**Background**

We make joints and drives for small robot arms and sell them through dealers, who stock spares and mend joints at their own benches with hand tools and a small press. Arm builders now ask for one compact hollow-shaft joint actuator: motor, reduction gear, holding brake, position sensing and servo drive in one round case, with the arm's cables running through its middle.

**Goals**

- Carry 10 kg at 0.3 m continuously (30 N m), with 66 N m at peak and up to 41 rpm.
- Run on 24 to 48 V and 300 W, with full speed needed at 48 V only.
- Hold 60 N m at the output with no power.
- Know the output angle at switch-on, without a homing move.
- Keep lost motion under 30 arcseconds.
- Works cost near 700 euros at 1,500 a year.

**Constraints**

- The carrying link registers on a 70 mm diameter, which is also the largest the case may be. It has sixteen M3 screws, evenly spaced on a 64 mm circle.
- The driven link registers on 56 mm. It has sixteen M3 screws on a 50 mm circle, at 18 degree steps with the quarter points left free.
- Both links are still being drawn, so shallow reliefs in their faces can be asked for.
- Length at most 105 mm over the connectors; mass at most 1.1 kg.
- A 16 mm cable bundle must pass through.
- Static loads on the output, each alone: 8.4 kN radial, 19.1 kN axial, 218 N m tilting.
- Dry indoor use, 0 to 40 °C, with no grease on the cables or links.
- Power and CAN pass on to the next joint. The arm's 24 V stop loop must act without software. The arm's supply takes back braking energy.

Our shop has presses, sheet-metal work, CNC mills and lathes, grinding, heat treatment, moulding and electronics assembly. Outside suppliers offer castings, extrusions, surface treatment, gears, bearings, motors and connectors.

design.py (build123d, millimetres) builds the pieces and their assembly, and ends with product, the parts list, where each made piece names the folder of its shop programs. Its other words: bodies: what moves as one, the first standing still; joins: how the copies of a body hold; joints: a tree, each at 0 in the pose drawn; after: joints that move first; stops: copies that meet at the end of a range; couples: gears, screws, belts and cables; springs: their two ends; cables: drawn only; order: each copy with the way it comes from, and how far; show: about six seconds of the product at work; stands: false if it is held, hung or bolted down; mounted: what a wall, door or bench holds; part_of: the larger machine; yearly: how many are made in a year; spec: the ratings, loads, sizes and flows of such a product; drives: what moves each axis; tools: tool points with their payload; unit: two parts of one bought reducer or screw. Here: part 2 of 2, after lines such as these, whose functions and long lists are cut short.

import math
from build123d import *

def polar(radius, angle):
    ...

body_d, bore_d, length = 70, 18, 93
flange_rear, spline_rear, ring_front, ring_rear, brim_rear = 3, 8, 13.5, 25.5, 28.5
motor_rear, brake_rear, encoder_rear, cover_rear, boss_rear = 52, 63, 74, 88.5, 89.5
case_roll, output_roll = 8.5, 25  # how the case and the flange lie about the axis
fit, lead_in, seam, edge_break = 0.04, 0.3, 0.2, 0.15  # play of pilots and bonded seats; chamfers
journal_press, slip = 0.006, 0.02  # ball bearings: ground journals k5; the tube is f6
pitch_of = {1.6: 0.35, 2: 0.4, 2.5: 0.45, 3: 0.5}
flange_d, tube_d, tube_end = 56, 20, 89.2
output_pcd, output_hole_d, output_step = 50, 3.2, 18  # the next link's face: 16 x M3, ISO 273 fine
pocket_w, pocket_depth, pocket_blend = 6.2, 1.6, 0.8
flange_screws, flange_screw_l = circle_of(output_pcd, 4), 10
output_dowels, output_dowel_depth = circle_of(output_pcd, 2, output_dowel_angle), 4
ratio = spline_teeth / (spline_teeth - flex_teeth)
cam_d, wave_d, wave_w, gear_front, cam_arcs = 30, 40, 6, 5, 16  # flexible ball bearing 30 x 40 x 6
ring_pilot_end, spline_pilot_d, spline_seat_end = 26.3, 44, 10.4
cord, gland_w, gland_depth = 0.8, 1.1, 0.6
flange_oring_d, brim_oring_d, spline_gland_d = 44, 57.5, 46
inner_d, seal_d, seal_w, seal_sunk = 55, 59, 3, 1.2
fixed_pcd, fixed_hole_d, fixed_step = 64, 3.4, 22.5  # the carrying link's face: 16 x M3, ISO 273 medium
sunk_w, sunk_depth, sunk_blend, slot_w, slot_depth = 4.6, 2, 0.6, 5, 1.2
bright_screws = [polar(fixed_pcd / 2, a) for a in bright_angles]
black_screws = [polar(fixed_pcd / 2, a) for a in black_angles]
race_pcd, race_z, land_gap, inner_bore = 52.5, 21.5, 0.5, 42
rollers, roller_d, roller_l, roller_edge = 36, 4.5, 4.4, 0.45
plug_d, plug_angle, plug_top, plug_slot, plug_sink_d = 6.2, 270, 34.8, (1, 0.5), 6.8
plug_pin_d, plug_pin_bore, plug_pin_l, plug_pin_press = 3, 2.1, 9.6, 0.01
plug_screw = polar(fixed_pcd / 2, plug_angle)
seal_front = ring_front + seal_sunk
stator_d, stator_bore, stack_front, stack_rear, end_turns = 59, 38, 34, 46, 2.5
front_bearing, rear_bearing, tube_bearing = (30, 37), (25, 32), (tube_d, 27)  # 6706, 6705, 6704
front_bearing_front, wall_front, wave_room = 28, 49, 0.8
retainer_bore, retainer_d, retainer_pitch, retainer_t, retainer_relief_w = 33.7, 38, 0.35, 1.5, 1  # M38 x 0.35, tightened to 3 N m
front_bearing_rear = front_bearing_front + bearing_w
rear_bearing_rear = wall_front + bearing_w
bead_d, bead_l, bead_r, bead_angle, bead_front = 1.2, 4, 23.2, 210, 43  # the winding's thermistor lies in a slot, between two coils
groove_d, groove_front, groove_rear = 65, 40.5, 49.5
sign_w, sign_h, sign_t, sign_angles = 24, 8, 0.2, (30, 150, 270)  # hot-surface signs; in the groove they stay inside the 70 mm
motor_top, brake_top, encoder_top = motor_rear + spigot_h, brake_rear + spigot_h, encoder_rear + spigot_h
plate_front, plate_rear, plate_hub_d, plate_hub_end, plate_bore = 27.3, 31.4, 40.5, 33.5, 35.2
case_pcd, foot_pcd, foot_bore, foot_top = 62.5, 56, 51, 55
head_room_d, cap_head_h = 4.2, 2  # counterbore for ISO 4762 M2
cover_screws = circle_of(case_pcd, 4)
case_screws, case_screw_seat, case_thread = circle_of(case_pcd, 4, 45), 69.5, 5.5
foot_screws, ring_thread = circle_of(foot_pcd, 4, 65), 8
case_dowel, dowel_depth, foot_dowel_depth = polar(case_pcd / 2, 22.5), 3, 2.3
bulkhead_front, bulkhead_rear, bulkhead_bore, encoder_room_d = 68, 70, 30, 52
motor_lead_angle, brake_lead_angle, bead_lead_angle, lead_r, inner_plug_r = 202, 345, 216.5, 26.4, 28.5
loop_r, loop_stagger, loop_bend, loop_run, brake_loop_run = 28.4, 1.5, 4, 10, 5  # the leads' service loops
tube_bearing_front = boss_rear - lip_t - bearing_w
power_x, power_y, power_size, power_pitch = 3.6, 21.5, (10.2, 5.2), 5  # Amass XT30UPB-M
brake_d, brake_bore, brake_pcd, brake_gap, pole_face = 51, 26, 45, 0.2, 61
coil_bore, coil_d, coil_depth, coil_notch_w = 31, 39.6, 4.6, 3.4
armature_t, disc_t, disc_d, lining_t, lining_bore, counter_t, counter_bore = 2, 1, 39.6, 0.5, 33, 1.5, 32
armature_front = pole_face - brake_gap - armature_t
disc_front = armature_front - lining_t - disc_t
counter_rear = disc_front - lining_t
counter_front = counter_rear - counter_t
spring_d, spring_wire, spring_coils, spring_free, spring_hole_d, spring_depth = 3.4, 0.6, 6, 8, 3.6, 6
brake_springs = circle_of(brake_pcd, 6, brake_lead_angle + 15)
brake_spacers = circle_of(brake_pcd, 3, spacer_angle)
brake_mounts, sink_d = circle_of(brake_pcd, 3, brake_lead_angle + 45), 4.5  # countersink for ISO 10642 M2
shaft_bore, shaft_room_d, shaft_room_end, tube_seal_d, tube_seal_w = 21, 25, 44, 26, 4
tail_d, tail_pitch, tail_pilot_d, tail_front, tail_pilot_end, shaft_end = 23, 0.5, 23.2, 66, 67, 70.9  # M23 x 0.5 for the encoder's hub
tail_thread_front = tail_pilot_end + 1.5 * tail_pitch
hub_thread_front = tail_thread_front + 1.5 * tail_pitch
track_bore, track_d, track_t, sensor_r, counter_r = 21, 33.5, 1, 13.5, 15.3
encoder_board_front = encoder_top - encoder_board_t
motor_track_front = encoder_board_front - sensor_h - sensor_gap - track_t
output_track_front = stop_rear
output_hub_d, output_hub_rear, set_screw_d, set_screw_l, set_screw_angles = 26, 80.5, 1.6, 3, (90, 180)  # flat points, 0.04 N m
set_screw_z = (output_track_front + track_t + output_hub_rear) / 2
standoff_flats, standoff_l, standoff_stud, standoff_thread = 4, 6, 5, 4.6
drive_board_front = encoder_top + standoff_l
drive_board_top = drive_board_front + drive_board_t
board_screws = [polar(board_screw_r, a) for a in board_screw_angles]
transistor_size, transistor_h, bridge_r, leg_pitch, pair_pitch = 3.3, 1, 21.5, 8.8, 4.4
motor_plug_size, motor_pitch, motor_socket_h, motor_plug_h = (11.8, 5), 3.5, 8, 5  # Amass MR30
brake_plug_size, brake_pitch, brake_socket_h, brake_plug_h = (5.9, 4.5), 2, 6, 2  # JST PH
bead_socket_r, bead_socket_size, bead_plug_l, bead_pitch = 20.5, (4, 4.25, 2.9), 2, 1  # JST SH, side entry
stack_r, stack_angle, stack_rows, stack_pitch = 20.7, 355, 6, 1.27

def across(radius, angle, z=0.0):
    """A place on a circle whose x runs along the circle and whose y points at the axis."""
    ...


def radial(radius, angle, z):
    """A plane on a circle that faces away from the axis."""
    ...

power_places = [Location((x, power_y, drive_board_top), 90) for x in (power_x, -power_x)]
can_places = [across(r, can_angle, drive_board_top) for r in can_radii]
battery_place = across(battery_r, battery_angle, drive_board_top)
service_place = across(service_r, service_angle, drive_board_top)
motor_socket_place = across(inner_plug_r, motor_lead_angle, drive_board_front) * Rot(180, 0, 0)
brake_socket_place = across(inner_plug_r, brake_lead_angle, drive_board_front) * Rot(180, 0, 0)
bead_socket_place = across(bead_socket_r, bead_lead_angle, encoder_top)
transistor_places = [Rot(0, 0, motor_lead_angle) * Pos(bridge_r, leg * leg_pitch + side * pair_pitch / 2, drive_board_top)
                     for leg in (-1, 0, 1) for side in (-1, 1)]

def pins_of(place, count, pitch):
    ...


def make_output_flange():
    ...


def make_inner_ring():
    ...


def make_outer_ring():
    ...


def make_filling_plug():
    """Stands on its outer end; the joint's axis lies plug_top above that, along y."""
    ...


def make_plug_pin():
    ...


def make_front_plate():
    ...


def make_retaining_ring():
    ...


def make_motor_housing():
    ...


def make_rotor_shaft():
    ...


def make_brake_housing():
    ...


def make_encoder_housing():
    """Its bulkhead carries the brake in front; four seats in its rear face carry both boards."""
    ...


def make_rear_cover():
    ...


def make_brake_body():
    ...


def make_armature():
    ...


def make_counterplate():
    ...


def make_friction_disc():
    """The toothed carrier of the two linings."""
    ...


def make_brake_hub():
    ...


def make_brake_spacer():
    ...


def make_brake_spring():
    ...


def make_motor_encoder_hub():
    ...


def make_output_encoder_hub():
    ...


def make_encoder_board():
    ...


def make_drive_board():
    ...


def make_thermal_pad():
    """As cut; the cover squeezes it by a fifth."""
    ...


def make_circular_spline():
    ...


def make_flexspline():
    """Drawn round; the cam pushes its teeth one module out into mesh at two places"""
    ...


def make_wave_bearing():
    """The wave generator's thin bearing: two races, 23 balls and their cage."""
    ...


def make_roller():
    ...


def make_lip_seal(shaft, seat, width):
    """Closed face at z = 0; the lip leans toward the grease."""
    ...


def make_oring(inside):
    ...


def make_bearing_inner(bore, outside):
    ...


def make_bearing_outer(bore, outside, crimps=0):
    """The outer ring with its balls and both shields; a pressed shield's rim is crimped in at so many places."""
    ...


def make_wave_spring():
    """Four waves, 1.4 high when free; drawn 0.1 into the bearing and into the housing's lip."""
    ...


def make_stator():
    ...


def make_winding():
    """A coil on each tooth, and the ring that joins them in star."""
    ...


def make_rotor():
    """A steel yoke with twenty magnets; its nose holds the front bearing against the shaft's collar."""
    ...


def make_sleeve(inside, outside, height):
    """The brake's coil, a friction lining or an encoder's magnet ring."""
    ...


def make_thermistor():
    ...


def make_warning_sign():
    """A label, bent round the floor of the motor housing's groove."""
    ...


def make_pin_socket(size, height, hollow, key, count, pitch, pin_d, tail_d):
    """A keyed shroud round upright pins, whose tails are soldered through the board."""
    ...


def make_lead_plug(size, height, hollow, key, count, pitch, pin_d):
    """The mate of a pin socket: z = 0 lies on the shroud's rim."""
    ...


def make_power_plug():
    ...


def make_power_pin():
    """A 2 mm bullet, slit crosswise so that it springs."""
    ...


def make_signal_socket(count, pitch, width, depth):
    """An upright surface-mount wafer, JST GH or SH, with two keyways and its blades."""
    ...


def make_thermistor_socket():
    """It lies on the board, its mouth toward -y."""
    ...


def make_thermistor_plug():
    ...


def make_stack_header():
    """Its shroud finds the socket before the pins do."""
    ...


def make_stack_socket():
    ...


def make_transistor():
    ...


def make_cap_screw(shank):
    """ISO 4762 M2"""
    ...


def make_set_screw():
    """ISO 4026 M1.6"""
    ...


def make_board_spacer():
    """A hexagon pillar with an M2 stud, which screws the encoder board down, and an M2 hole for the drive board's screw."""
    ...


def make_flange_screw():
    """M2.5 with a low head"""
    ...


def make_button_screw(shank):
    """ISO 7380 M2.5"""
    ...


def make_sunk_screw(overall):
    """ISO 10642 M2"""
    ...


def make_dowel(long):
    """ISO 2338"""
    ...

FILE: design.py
# ================================================================ assembly: it lies on its side, the output toward -y
lying = Plane((0, 0, body_d / 2), x_dir=(-1, 0, 0), z_dir=(0, 1, 0)).location
case = lying * Rot(0, 0, case_roll)
output = lying * Rot(0, 0, output_roll)
roller_angles = [plug_angle + 360 * k / rollers for k in range(rollers)]

if __name__ == "__main__":
    roller, brim_oring, transistor = make_roller(), make_oring(brim_oring_d), make_transistor()
    brake_spring, brake_spacer, button_screw, sunk_screw = make_brake_spring(), make_brake_spacer(), make_button_screw(10), make_sunk_screw(6)
    cap_screw = {shank: make_cap_screw(shank) for shank in (5, 10, 14, 16, 20)}
    flange_screw, gear_dowel, board_spacer = make_flange_screw(), make_dowel(8), make_board_spacer()
    warning_sign = make_warning_sign()
    lining, magnet_ring, set_screw = make_sleeve(lining_bore, disc_d, lining_t), make_sleeve(track_bore, track_d, track_t), make_set_screw()
    power_plug, power_pin, can_socket = make_power_plug(), make_power_pin(), make_signal_socket(3, 1.25, 7, 4.2)
    assembly = Compound(children=[
        case * make_motor_housing(),  # Motor housing-1
        case * make_stator(),  # Stator-1
        case * make_winding(),  # Winding-1
        case * Pos(*polar(bead_r, bead_angle), bead_front) * make_thermistor(),  # Thermistor-1
        case * make_front_plate(),  # Front plate-1
        case * Pos(0, 0, rear_bearing_rear) * make_wave_spring(),  # Wave spring-1
        case * make_rotor_shaft(),  # Rotor shaft-1
        case * make_rotor(),  # Rotor-1
        case * Pos(0, 0, front_bearing_front) * make_bearing_inner(*front_bearing),  # Front bearing inner-1
        case * Pos(0, 0, front_bearing_front) * make_bearing_outer(*front_bearing),  # Front bearing outer-1
        case * Pos(0, 0, front_bearing_rear) * make_retaining_ring(),  # Retaining ring-1
        case * Pos(0, 0, wall_front) * make_bearing_inner(*rear_bearing),  # Rear bearing inner-1
        case * Pos(0, 0, wall_front) * make_bearing_outer(*rear_bearing),  # Rear bearing outer-1
        case * Pos(0, 0, gear_front + tube_seal_w) * Rot(180, 0, 0) * make_lip_seal(tube_d, tube_seal_d, tube_seal_w),  # Tube seal-1
        case * Pos(0, 0, gear_front) * make_wave_bearing(),  # Wave generator-1
        case * make_flexspline(),  # Flexspline-1
        output * make_circular_spline(),  # Circular spline-1
        output * Pos(0, 0, spline_rear + gland_depth / 2) * make_oring(spline_pilot_d),  # Spline O-ring-1
        *[case * Pos(0, 0, z) * brim_oring for z in (ring_rear + gland_depth / 2, brim_rear - gland_depth / 2)],  # Brim O-ring
        case * make_outer_ring(),  # Outer ring-1
        output * make_inner_ring(),  # Inner ring-1
        *[case * across(race_pcd / 2, a, race_z) * Rot(45 if k % 2 else -45, 0, 0) * roller for k, a in enumerate(roller_angles)],  # Roller
        case * across(plug_top, plug_angle, race_z) * Rot(-90, 0, 0) * make_filling_plug(),  # Filling plug-1
        case * Pos(*plug_screw, ring_rear - seam - plug_pin_l) * make_plug_pin(),  # Plug pin-1
        case * Pos(0, 0, seal_front) * make_lip_seal(inner_d, seal_d, seal_w),  # Output seal-1
        *[case * Pos(*p, ring_front + slot_depth) * Rot(180, 0, 0) * cap_screw[14] for p in bright_screws],  # Brim screw
        *[case * Pos(*p, ring_front + sunk_depth) * Rot(180, 0, 0) * cap_screw[20] for p in black_screws],  # Ring screw
        *[output * Pos(*p, flange_rear + 0.5) * gear_dowel for p in output_dowels],  # Gear dowel
        output * Pos(0, 0, flange_rear + gland_depth / 2) * make_oring(flange_oring_d),  # Flange O-ring-1
        output * make_output_flange(),  # Output flange-1
        *[output * Pos(*p, pocket_depth) * Rot(180, 0, 0) * flange_screw for p in flange_screws],  # Flange screw
        case * Pos(*case_dowel, motor_top - foot_dowel_depth) * make_dowel(10),  # Foot dowel-1
        case * make_brake_housing(),  # Brake housing-1
        *[case * Pos(*p, foot_top) * cap_screw[5] for p in foot_screws],  # Foot screw
        case * make_brake_hub(),  # Brake hub-1
        case * make_brake_body(),  # Brake body-1
        case * Pos(0, 0, pole_face + 0.3) * make_sleeve(coil_bore + 0.2, coil_d - 0.2, coil_depth - 0.3),  # Brake coil-1
        *[case * Pos(*p, pole_face - brake_gap) * brake_spring for p in brake_springs],  # Brake spring
        *[case * Pos(*p, counter_rear) * brake_spacer for p in brake_spacers],  # Brake spacer
        case * Pos(0, 0, armature_front) * make_armature(),  # Armature-1
        case * Pos(0, 0, disc_front) * make_friction_disc(),  # Friction disc-1
        *[case * Pos(0, 0, z) * lining for z in (counter_rear, disc_front + disc_t)],  # Friction lining
        case * Pos(0, 0, counter_front) * make_counterplate(),  # Counterplate-1
        *[case * Pos(*p, counter_front) * Rot(180, 0, 0) * button_screw for p in brake_spacers],  # Counterplate screw
        case * make_encoder_housing(),  # Encoder housing-1
        case * Pos(*case_dowel, (brake_top + encoder_top - 16) / 2) * make_dowel(16),  # Case dowel-1
        *[case * Pos(*p, bulkhead_rear) * sunk_screw for p in brake_mounts],  # Brake screw
        *[case * Pos(*p, case_screw_seat) * cap_screw[10] for p in case_screws],  # Case screw
        case * make_motor_encoder_hub(),  # Motor encoder hub-1
        case * Pos(0, 0, motor_track_front) * magnet_ring,  # Motor magnet ring-1
        output * make_output_encoder_hub(),  # Output encoder hub-1
        output * Pos(0, 0, output_track_front) * magnet_ring,  # Output magnet ring-1
        *[output * radial((tube_d - slip) / 2 + set_screw_l, a, set_screw_z).location * set_screw for a in set_screw_angles],  # Set screw
        case * Pos(0, 0, encoder_board_front) * make_encoder_board(),  # Encoder board-1
        case * across(stack_r, stack_angle, encoder_top) * make_stack_socket(),  # Stack socket-1
        case * bead_socket_place * make_thermistor_socket(),  # Thermistor socket-1
        case * bead_socket_place * make_thermistor_plug(),  # Thermistor plug-1
        *[case * Pos(*p, encoder_top) * board_spacer for p in board_screws],  # Board spacer
        case * Pos(0, 0, drive_board_front) * make_drive_board(),  # Drive board-1
        case * across(stack_r, stack_angle, drive_board_front) * Rot(180, 0, 0) * make_stack_header(),  # Stack header-1
        *[case * place * transistor for place in transistor_places],  # Transistor
        *[case * place * power_plug for place in power_places],  # Power plug
        *[case * Pos(*p, drive_board_top) * power_pin for place in power_places for p in pins_of(place, 2, power_pitch)],  # Power pin
        *[case * place * can_socket for place in can_places],  # CAN socket
        case * battery_place * make_signal_socket(2, 1, 4, 2.9),  # Backup socket-1
        case * service_place * make_signal_socket(3, 1, 5, 2.9),  # Service socket-1
        case * motor_socket_place * make_pin_socket(motor_plug_size, motor_socket_h, 5, 1.6, 3, motor_pitch, 1.8, 1.5),  # Phase socket-1
        case * motor_socket_place * Pos(0, 0, motor_socket_h) * make_lead_plug(motor_plug_size, motor_plug_h, 5, 1.6, 3, motor_pitch, 1.8),  # Phase plug-1
        case * brake_socket_place * make_pin_socket(brake_plug_size, brake_socket_h, 4.5, 1, 2, brake_pitch, 0.6, 0.6),  # Brake socket-1
        case * brake_socket_place * Pos(0, 0, brake_socket_h) * make_lead_plug(brake_plug_size, brake_plug_h, 4.5, 1, 2, brake_pitch, 0.6),  # Brake plug-1
        *[case * Pos(*p, drive_board_top) * cap_screw[5] for p in board_screws],  # Board screw
        case * Rot(0, 0, motor_lead_angle) * Pos(bridge_r, 0, drive_board_top + transistor_h) * make_thermal_pad(),  # Thermal pad-1
        output * Pos(0, 0, tube_bearing_front) * make_bearing_inner(*tube_bearing),  # Tube bearing inner-1
        case * Pos(0, 0, tube_bearing_front) * make_bearing_outer(*tube_bearing, crimps=12),  # Tube bearing outer-1
        case * make_rear_cover(),  # Rear cover-1
        *[case * Pos(*p, cover_rear - cap_head_h) * cap_screw[16] for p in cover_screws],  # Cover screw
        *[case * Rot(0, 0, a) * Pos(0, 0, (groove_front + groove_rear - sign_h) / 2) * warning_sign for a in sign_angles],  # Warning sign
    ])


# ================================================================ product
def point(x, y, z):
    """A point of the case, in the product's frame."""
    return [round(v, 4) for v in (case * Pos(x, y, z)).position]


def outward(angle):
    return [round(a - b, 4) for a, b in zip(point(*polar(1, angle), 0), point(0, 0, 0))]


def copies(name, count):
    return [f"{name}-{k + 1}" for k in range(count)]


def made(name, material, finish, **more):
    return {name: {"folder": name.lower().replace(" ", "_"), "material": material, "finish": finish, **more}}


def thread(male, d, pitch, start, end):
    return {"male": male, "d": d, "pitch": pitch, "from": [0, 0, start], "to": [0, 0, end]}


def bought(name, what, material, finish, grams, **more):
    return {name: {"bought": what, "material": material, "finish": finish, "grams": grams, **more}}


def put(names, way, travel=30):
    return {"put": [names] if isinstance(names, str) else names, "from": way, "travel": travel}


def filling():
    """The rollers go in through the filling hole and along the raceway, the farthest first."""
    turns = [(plug_angle - angle + 180) % 360 - 180 for angle in roller_angles]
    for name, turn in sorted(zip(copies("Roller", rollers), turns), key=lambda pair: -abs(pair[1])):
        step = put(name, outward(plug_angle), 15)
        yield {**step, "turn": {"at": point(0, 0, race_z), "axis": rear, "angle": turn}} if turn else step


def lead_point(radius, angle, aside, z, lean=0.0):
    """A lead's point, aside mm round the circle from angle; lean: degrees from rearward, round the circle."""
    angle += math.degrees(aside / radius)
    along, round_by = polar(1, lean)
    return ["case", point(*polar(radius, angle), z), [round(along * a + round_by * b, 4) for a, b in zip(rear, outward(angle + 90))]]


def phase_lead(k, colour):
    """It lies beside the brake in a loop with 29 mm of slack, so that its plug is fitted with the drive board held aside."""
    start, end, pin = stack_rear + end_turns, drive_board_front - motor_socket_h - motor_plug_h, (k - 1) * motor_pitch
    first, radius = lead_r - (k - 1) * loop_stagger / 3, loop_r - (k - 1) * loop_stagger
    near_end, far_end = loop_bend, loop_bend + loop_run
    loop = [(near_end, 3, -90), (far_end, 3, -90), (far_end + loop_bend, 2, 0), (far_end, 1, 90), (near_end, 1, 90)]
    return {"d": 1.3, "finish": f"{colour} plastic", "through": [
        lead_point(first, motor_lead_angle, pin, start),
        *[lead_point(radius, motor_lead_angle, pin - out, end - bends * loop_bend, lean) for out, bends, lean in loop],
        lead_point(inner_plug_r, motor_lead_angle, pin, end)]}


def brake_lead(side, colour):
    """It leaves the coil outward and hangs in a loop, with the same slack."""
    z, bend, pin = pole_face + 3.5, inner_plug_r - brake_d / 2, side * brake_pitch / 2
    far_end = bend + brake_loop_run
    loop = [(0, z - bend, 180), (bend, z - 2 * bend, 90 * side), (far_end, z - 2 * bend, 90 * side), (far_end + bend, z - bend, 0),
            (far_end, z, -90 * side), (bend, z, -90 * side), (0, z + bend, 0), (0, drive_board_front - brake_socket_h - brake_plug_h, 0)]
    return {"d": 0.8, "finish": f"{colour} plastic", "through": [
        *[[*lead_point(r, brake_lead_angle, pin, z)[:2], outward(brake_lead_angle)] for r in (coil_d / 2 - 0.1, brake_d / 2)],
        *[lead_point(inner_plug_r, brake_lead_angle, pin + side * out, height, lean) for out, height, lean in loop]]}


def thermistor_lead(side):
    """It runs beside the motor's leads and turns inward to its plug on the encoder board."""
    plug_r, z, pin = bead_socket_r + bead_socket_size[1] / 2 + bead_plug_l, encoder_top + bead_socket_size[2] / 2, side * bead_pitch / 2
    radius = brake_d / 2 + 1.3
    return {"d": 0.5, "finish": "white plastic", "through": [
        *[lead_point(bead_r, bead_angle, pin / 2, height) for height in (bead_front + bead_l, stack_rear + end_turns)],
        *[lead_point(radius, bead_lead_angle, pin, height) for height in (motor_top + 1, z - (radius - plug_r))],
        [*lead_point(plug_r, bead_lead_angle, pin, z)[:2], outward(bead_lead_angle + 180)]]}


front, rear = [0, -1, 0], [0, 1, 0]
anodised = "#cfc8bc anodised aluminium"
gear_set = "strain wave reducer component set, hat type, size 17, 200 and 202 teeth"
stator_unit = "frameless motor stator, size 60, 18 slots, 48 V 300 W, 0.096 N m/A"
power_unit = "XT30UPB-M power plug 15 A"
nonius_ring = "axial nonius magnet ring 21x33.5x1, 32 pole pairs of 3 mm outside and 31 inside, on a steel back"

product = {
    "name": "Hollow-shaft robot joint actuator, 70 mm, 101:1, with brake",
    "yearly": 1500,
    "pieces": {
        # Hard-anodised 25 um, its two clamped faces masked, its tube polished; the sizes drawn hold after that
        **made("Output flange", "aluminium 7075-T6", "#8f8c84 anodised aluminium"),
        **made("Inner ring", "bearing steel 100Cr6", "steel"),
        **made("Outer ring", "bearing steel 100Cr6", "blackened steel"),
        **made("Filling plug", "bearing steel 100Cr6", "blackened steel"),
        **made("Plug pin", "alloy steel 42CrMo4", "steel"),
        **made("Front plate", "aluminium 6061-T6", "aluminium", threads=[thread(False, retainer_d, retainer_pitch, front_bearing_rear, plate_hub_end)]),
        **made("Motor housing", "aluminium 6061-T6", anodised),
        **made("Rotor shaft", "alloy steel 42CrMo4", "steel", threads=[thread(True, tail_d, tail_pitch, tail_thread_front, shaft_end)]),
        **made("Brake housing", "aluminium 6061-T6", anodised),
        **made("Encoder housing", "aluminium 6061-T6", anodised),
        **made("Rear cover", "aluminium 6061-T6", anodised),
        **made("Brake body", "mild steel S235", "nickel steel"),
        **made("Armature", "mild steel S235", "nickel steel"),
        **made("Counterplate", "mild steel S235", "nickel steel"),
        **made("Friction disc", "aluminium 7075-T6", "aluminium"),
        **made("Brake hub", "steel C45", "blackened steel"),
        **made("Brake spacer", "stainless steel 303", "stainless steel"),
        **made("Brake spring", "spring steel", "steel"),
        **made("Motor encoder hub", "aluminium 6061-T6", "aluminium", threads=[thread(False, tail_d, tail_pitch, hub_thread_front, motor_track_front)]),
        **made("Output encoder hub", "aluminium 6061-T6", "aluminium"),
        **made("Encoder board", "FR4", "black plastic"),
        **made("Drive board", "FR4", "black plastic"),
        **made("Thermal pad", "silicone", "#7fa6c9 rubber"),
        **made("Retaining ring", "aluminium 6061-T6", "aluminium", threads=[thread(True, retainer_d, retainer_pitch, 0, retainer_t)]),
        **bought("Flexspline", gear_set, "alloy steel", "steel", 36, threads=[
            {"male": False, "d": 2, "pitch": pitch_of[2], "from": [*p, ring_rear], "to": [*p, brim_rear]} for p in bright_screws]),
        **bought("Circular spline", gear_set, "alloy steel", "steel", 36),
        **bought("Wave generator", gear_set, "bearing steel", "steel", 15),
        **bought("Roller", "cylindrical bearing roller 4.5 x 4.4, edges 0.45, hardened and ground, in grades of 2 um", "bearing steel", "steel", 0.55),
        **bought("Stator", stator_unit, "silicon steel", "dark grey steel", 75),
        **bought("Winding", stator_unit, "copper", "copper", 48),
        **bought("Thermistor", "NTC thermistor 10k, 1.2 mm bead, 200 C", "epoxy", "black plastic", 0.02),
        **bought("Rotor", "frameless motor rotor, size 60, 20 poles", "steel", "nickel steel", 33),
        **bought("Front bearing inner", "ball bearing 6706-2RS C3 30x37x4", "bearing steel", "steel", 3),
        **bought("Front bearing outer", "ball bearing 6706-2RS C3 30x37x4", "bearing steel", "steel", 5),
        **bought("Rear bearing inner", "ball bearing 6705-ZZ 25x32x4", "bearing steel", "steel", 2.5),
        **bought("Rear bearing outer", "ball bearing 6705-ZZ 25x32x4", "bearing steel", "steel", 4.5),
        **bought("Tube bearing inner", "ball bearing 6704-ZZ 20x27x4", "bearing steel", "steel", 2),
        **bought("Tube bearing outer", "ball bearing 6704-ZZ 20x27x4", "bearing steel", "steel", 3.5),
        **bought("Wave spring", "wave spring washer 28.2x31.6x0.3 for a 32 mm bearing, 25 N at 0.8 high", "spring steel", "blackened steel", 0.4, flexible=True),
        **bought("Output seal", "rotary shaft lip seal 55x59x3 NBR", "rubber NBR", "black rubber", 1.5),  # a bearing maker's size, no DIN 3760 one
        **bought("Tube seal", "rotary shaft lip seal 20x26x4 NBR", "rubber NBR", "black rubber", 1.5),
        **bought("Brake coil", "self-bonded solenoid coil 24 V, 11 ohm, 245 turns, 2 W holding", "copper", "copper", 11),
        **bought("Friction lining", "moulded friction lining 33x39.6x0.5, friction 0.35", "friction material", "dark grey plastic", 0.35),
        **bought("Motor magnet ring", nonius_ring, "ferrite", "dark grey plastic", 3),
        **bought("Output magnet ring", nonius_ring, "ferrite", "dark grey plastic", 3),
        **bought("Board spacer", "hexagon pillar M2 x 6, male and female", "brass", "brass", 0.7, threads=[
            thread(True, 2, pitch_of[2], 0, -standoff_stud), thread(False, 2, pitch_of[2], standoff_l, standoff_l - standoff_thread)]),
        **bought("Transistor", "MOSFET CSD19537Q3 100 V", "epoxy", "black plastic", 0.03),
        **bought("Power plug", power_unit, "PA6", "#f0a81c plastic", 0.4),
        **bought("Power pin", power_unit, "brass", "gold", 0.25),
        **bought("CAN socket", "JST GH socket BM03B-GHS-TBT", "PA6", "#efe6d2 plastic", 0.15),
        **bought("Backup socket", "JST SH socket BM02B-SRSS-TB", "PA6", "#efe6d2 plastic", 0.06),
        **bought("Service socket", "JST SH socket BM03B-SRSS-TB", "PA6", "#efe6d2 plastic", 0.08),
        **bought("Phase socket", "MR30PB-M board connector, 3 poles, 15 A", "PA6", "#f0a81c plastic", 1),
        **bought("Phase plug", "MR30-FB lead connector, 3 poles, 15 A", "PA6", "#f0a81c plastic", 1),
        **bought("Brake socket", "JST PH socket B2B-PH-K", "PA6", "white plastic", 0.15),
        **bought("Brake plug", "JST PH plug PHR-2", "PA6", "white plastic", 0.1),
        **bought("Thermistor socket", "JST SH socket SM02B-SRSS-TB", "PA6", "#efe6d2 plastic", 0.06),
        **bought("Thermistor plug", "JST SH plug SHR-02V-S", "PA6", "white plastic", 0.03),
        **bought("Stack header", "shrouded board-to-board pin header 2x6, 1.27 mm", "PA6", "black plastic", 0.3),
        **bought("Stack socket", "board-to-board socket 2x6, 1.27 mm", "PA6", "black plastic", 0.2),
        **bought("Warning sign", "self-adhesive hot-surface label 24x8, ISO 7010 W017, for 150 C", "polyester", "#f2c21a plastic", 0.05),
        "Brim O-ring": {"bought": f"ORING {brim_oring_d}x{cord}", "material": "rubber NBR"},
        "Spline O-ring": {"bought": f"ORING {spline_pilot_d}x{cord}", "material": "rubber NBR"},
        "Flange O-ring": {"bought": f"ORING {flange_oring_d}x{cord}", "material": "rubber NBR"},
        **bought("Flange screw", "low head socket screw M2.5x10", "stainless steel 304", "stainless steel", 0.5, threads=[
            thread(True, 2.5, pitch_of[2.5], 0, -flange_screw_l)]),
        "Counterplate screw": {"bought": "ISO7380 M2.5x10", "finish": "stainless steel"},
        "Brim screw": {"bought": "ISO4762 M2x14", "finish": "stainless steel"},
        "Ring screw": {"bought": "ISO4762 M2x20", "finish": "blackened steel"},
        "Foot screw": {"bought": "ISO4762 M2x5", "finish": "blackened steel"},
        "Case screw": {"bought": "ISO4762 M2x10", "finish": "blackened steel"},

        "Board screw": {"bought": "ISO4762 M2x5", "finish": "blackened steel"},
        "Set screw": {"bought": "ISO4026 M1.6x3", "finish": "blackened steel"},
        "Cover screw": {"bought": "ISO4762 M2x16", "finish": "blackened steel"},
        "Brake screw": {"bought": "ISO10642 M2x6", "finish": "stainless steel"},
        "Gear dowel": {"bought": "ISO2338 2x8"},
        "Foot dowel": {"bought": "ISO2338 2x10"},
        "Case dowel": {"bought": "ISO2338 2x16"},
    },
    "bodies": {
        "case": ["Motor housing-1"],
        "output": ["Output flange-1", "Circular spline-1", "Inner ring-1", "Flange O-ring-1", *copies("Flange screw", 4), *copies("Gear dowel", 2),
                   "Spline O-ring-1", "Output encoder hub-1", "Output magnet ring-1", *copies("Set screw", 2), "Tube bearing inner-1"],
        "rotor": ["Rotor shaft-1", "Rotor-1", "Wave generator-1", "Front bearing inner-1", "Rear bearing inner-1", "Tube seal-1",
                  "Motor encoder hub-1", "Motor magnet ring-1",
                  "Brake hub-1", "Friction disc-1", *copies("Friction lining", 2)],  # the disc floats along its hub
        "armature": ["Armature-1"],
    },
    # Every thread gets medium thread locker. Glue is epoxy on motor, coil, linings and magnet rings, elsewhere a retaining compound.
    "joins": [
        ["Stator-1", "Motor housing-1", "glue"], ["Rotor-1", "Rotor shaft-1", "glue"], ["Thermistor-1", "Winding-1", "glue"],
        ["Wave generator-1", "Rotor shaft-1", "press"], ["Tube seal-1", "Rotor shaft-1", "press"],
        ["Front bearing inner-1", "Rotor shaft-1", "press"], ["Rear bearing inner-1", "Rotor shaft-1", "press"],
        ["Front plate-1", "Motor housing-1", "press"], ["Output seal-1", "Outer ring-1", "press"],
        ["Tube bearing outer-1", "Rear cover-1", "glue"],  # its inner ring slides on the tube, so the cover lifts off
        ["Plug pin-1", "Outer ring-1", "press"], ["Plug pin-1", "Filling plug-1", "press"],
        # The dowels are m6 in H7, a light drive fit drawn at the nominal size; each is shut in at both ends
        *[[dowel, "Inner ring-1", "press"] for dowel in copies("Gear dowel", 2)],
        ["Foot dowel-1", "Motor housing-1", "press"], ["Case dowel-1", "Encoder housing-1", "press"],
        ["Brake hub-1", "Rotor shaft-1", "glue"], ["Brake coil-1", "Brake body-1", "glue"],
        *[[lining, "Friction disc-1", "glue"] for lining in copies("Friction lining", 2)],
        ["Motor magnet ring-1", "Motor encoder hub-1", "glue"], ["Output magnet ring-1", "Output encoder hub-1", "glue"],
        *[[sign, "Motor housing-1", "glue"] for sign in copies("Warning sign", 3)],  # by their own adhesive
        ["Stack socket-1", "Encoder board-1", "solder"], ["Thermistor socket-1", "Encoder board-1", "solder"],
        *[[name, "Drive board-1", "solder"] for name in [*copies("Transistor", 6), *copies("Power pin", 4), *copies("CAN socket", 2),
                                                         "Backup socket-1", "Service socket-1", "Phase socket-1", "Brake socket-1", "Stack header-1"]],
        *[[f"{lead} plug-1", f"{lead} socket-1", "press"] for lead in ("Phase", "Brake", "Thermistor")],  # sprung contacts that pull apart by hand
    ],
    "joints": [
        {"name": "output", "type": "hinge", "on": "case", "moves": "output", "at": point(0, 0, race_z), "axis": rear, "after": {"brake release": brake_gap}},
        {"name": "rotor", "type": "hinge", "on": "case", "moves": "rotor", "at": point(0, 0, stack_front), "axis": rear},
        {"name": "brake release", "type": "slide", "on": "case", "moves": "armature", "at": point(0, 0, armature_front), "axis": rear, "range": [0, brake_gap]},
    ],
    "stops": [{"joint": "brake release", "at": 0, "between": ["Armature-1", "Friction lining-2"]},
              {"joint": "brake release", "at": brake_gap, "between": ["Armature-1", "Brake body-1"]}],
    "couples": [{"follows": "rotor", "drive": "output", "ratio": ratio, "between": ["Wave generator-1", "Circular spline-1"], "unit": True}],
    # 0.096 N m/A x 101: 31 N m at 5 A and 65% efficiency, 68 N m at 10 A and 70%; 4140 rpm ask 42 V.
    "drives": [{"joint": "output", "by": ["Stator-1", "Rotor-1"], "rated": 30, "peak": 66, "speed": 246, "brake": True}],
    # It has no link of its own. On a link of 0.3 m this payload asks 29.4 N m, and leaves 36 N m of the peak for speeding up.
    "tools": [{"on": "Output flange-1", "at": point(0, 0, 0), "payload_kg": 10}],
    "springs": [{"copy": f"Brake spring-{k + 1}", "from": ["armature", point(*p, pole_face - brake_gap)], "to": ["case", point(*p, pole_face + spring_depth)]}
                for k, p in enumerate(brake_springs)],
    # Rails: VBUS 24 to 48 V, 6.7 A, from either power plug, on two 47 uF capacitors and the bridge's ceramics. Converters on the drive
    #   board give 12 V, 0.25 A for the gates, 5 V, 0.3 A for the encoders and 3.3 V, 0.15 A for the logic; all stop under 18 V.
    #   CELL, from an outside 3.6 V cell through a resistor and a diode, feeds the turn counter while VBUS is off.
    # Motor: three half bridges, Q1 to Q6 -> phase socket and plug (15 A) -> three 0.5 mm2 PTFE leads; 6.7 A, 10 A at peak torque.
    # Braking returns up to 130 W, and 11 J in one stop. The robot takes that at the second power plug, with 4700 uF and a 52 V shunt
    #   regulator behind its contactor. At 55 V the controller's comparator shuts the bridge and the brake closes; the idle motor gives
    #   42 V at most, so the bus rises no further. Diode D7 clamps spikes under 82 V; converter and transistors stand 100 V.
    # Brake: fuse F1 -> brake socket and plug -> two 0.12 mm2 PTFE leads -> Q8 and Q7 in series, and a shunt. Q7 chops the 24 V coil to
    #   1.5 A for 50 ms, then to 0.35 A. If Q7 stays on, the shunt shows it and Q8 opens; failing that, F1 sees 3 times its rating and blows.
    # Stop: the robot's stop button opens a 24 V loop on the third pole of the CAN sockets. Without it Q8 and Q10 take the current from
    #   the brake's coil and from the gate drivers, whatever the controller does and although the turning motor feeds VBUS.
    # Encoders: a sensor for each ring and the output's turn counter, on the encoder board -> stacking connector -> SPI.
    # Heat: the winding's thermistor -> two 0.03 mm2 PTFE leads -> encoder board -> stacking connector; it trips the drive at 120 C.
    #   A second thermistor lies beside the bridge. Commands come by either CAN socket.
    # No lead moves in use; their ways through the housings have tumbled edges and no grommets.
    "cables": [*[phase_lead(k, colour) for k, colour in enumerate(("red", "yellow", "black"))],
               brake_lead(-1, "red"), brake_lead(1, "blue"), thermistor_lead(-1), thermistor_lead(1)],
    "order": [
        {"put": ["Motor housing-1"]},
        put("Foot dowel-1", rear),
        {"group": "stator", "steps": [{"put": ["Stator-1", "Winding-1"]}, put("Thermistor-1", rear)]},
        put("@stator", front),
        put("Wave spring-1", front),
        {"group": "rotor", "steps": [
            {"put": ["Front plate-1"]},
            put(["Front bearing inner-1", "Front bearing outer-1"], rear),
            put("Retaining ring-1", rear),
            put("Rotor shaft-1", front, 50),
            put("Rotor-1", rear, 50),
            put(["Rear bearing inner-1", "Rear bearing outer-1"], rear),
            put("Tube seal-1", front)]},
        put("@rotor", front, 50),  # the shaft's nose may run 0.02 out against the front plate's pilot
        {"group": "gear", "steps": [
            {"put": ["Outer ring-1"]},
            put("Output seal-1", front),
            put("Inner ring-1", front),
            *filling(),
            put("Filling plug-1", outward(plug_angle), 15),
            put("Plug pin-1", rear),
            put(copies("Gear dowel", 2), front),
            put("Spline O-ring-1", front),
            put("Circular spline-1", front),
            put("Brim O-ring-1", rear),
            put("Flexspline-1", rear),
            put(copies("Brim screw", 4), front),
            put("Brim O-ring-2", rear)]},
        put("@gear", front),
        put(copies("Ring screw", 12), front, 35),
        put("Wave generator-1", front),  # only the flexspline's toothed end can go oval; the shaft's tail stands on the press's anvil
        put("Flange O-ring-1", front),
        put("Output flange-1", front, 95),  # a thin sleeve leads the seal's lip over the tube's collar
        put(copies("Flange screw", 4), front),
        put("Brake hub-1", rear, 40),
        put("Brake housing-1", rear, 45),
        put(copies("Foot screw", 4), rear, 45),
        {"group": "brake", "steps": [
            {"put": ["Brake body-1"]},
            put("Brake coil-1", front),
            put(copies("Brake spring", 6), front),
            put(copies("Brake spacer", 3), front),
            put("Armature-1", front),
            {"group": "disc", "steps": [  # the bonded linings are lapped to 2.00 over both, which sets the air gap
                {"put": ["Friction disc-1"]}, put("Friction lining-1", front), put("Friction lining-2", rear)]},
            put("@disc", front),
            put("Counterplate-1", front),
            put(copies("Counterplate screw", 3), front),
            put("Encoder housing-1", rear),
            put(copies("Brake screw", 3), rear),
            put("Case dowel-1", rear)]},
        put("@brake", rear, 45),  # its coil is powered, so that the disc finds the hub's teeth
        put(copies("Case screw", 4), rear, 35),
        {"group": "motor ring", "steps": [{"put": ["Motor encoder hub-1"]}, put("Motor magnet ring-1", rear)]},
        put("@motor ring", rear),  # screwed against the shaft's shoulder while the brake holds
        {"group": "encoder", "steps": [{"put": ["Encoder board-1"]}, put(["Stack socket-1", "Thermistor socket-1"], rear)]},
        put("@encoder", rear),
        put("Thermistor plug-1", outward(bead_lead_angle), 12),
        put(copies("Board spacer", 4), rear),
        {"group": "output ring", "steps": [{"put": ["Output encoder hub-1"]}, put("Output magnet ring-1", front)]},
        put("@output ring", rear),
        *[put(name, outward(angle + output_roll - case_roll), 25) for name, angle in zip(copies("Set screw", 2), set_screw_angles)],
        {"group": "drive", "steps": [
            {"put": ["Drive board-1"]},
            put([*copies("Transistor", 6), *copies("CAN socket", 2), "Backup socket-1", "Service socket-1"], rear),
            put([*copies("Power plug", 2), *copies("Power pin", 4)], rear),
            put(["Stack header-1", "Phase socket-1", "Brake socket-1"], front),
            put(["Phase plug-1", "Brake plug-1"], front)]},  # they come on their leads, whose loops reach the board as it is held on edge
        put("@drive", rear),
        put(copies("Board screw", 4), rear),
        put("Thermal pad-1", rear),
        {"group": "cover", "steps": [{"put": ["Rear cover-1"]}, put(["Tube bearing inner-1", "Tube bearing outer-1"], front)]},
        put("@cover", rear),
        put(copies("Cover screw", 4), rear),
        *[put(name, outward(angle), 15) for name, angle in zip(copies("Warning sign", 3), sign_angles)],
    ],
    "show": [{"move": {"brake release": brake_gap}, "seconds": 0.4}, {"move": {"output": 200}, "seconds": 1.8},
             {"move": {"output": -160}, "seconds": 2.4}, {"move": {"output": 0}, "seconds": 1.4}, {"move": {"brake release": 0}, "seconds": 0.4}],
    "stands": False,
    "mounted": ["Outer ring-1"],
    "part_of": "robot arm",
    "spec": {
        "size": [body_d, length, body_d], "grams": 880, "volts": 48, "watts": 300,
        "mates": [["Output flange-1", f"PCD {output_pcd}"], ["Outer ring-1", f"PCD {fixed_pcd}"]],
        # The next link's sixteen screws go into the inner ring.
        "loads": [{"joint": "output", "newton_metres": 66},
                  {"on": "Inner ring-1", "newtons": 8400, "way": [0, 0, -1], "at": point(0, 0, spline_rear)},
                  {"on": "Inner ring-1", "newtons": 19100, "way": rear, "at": point(0, 0, spline_rear)}],
    },
}
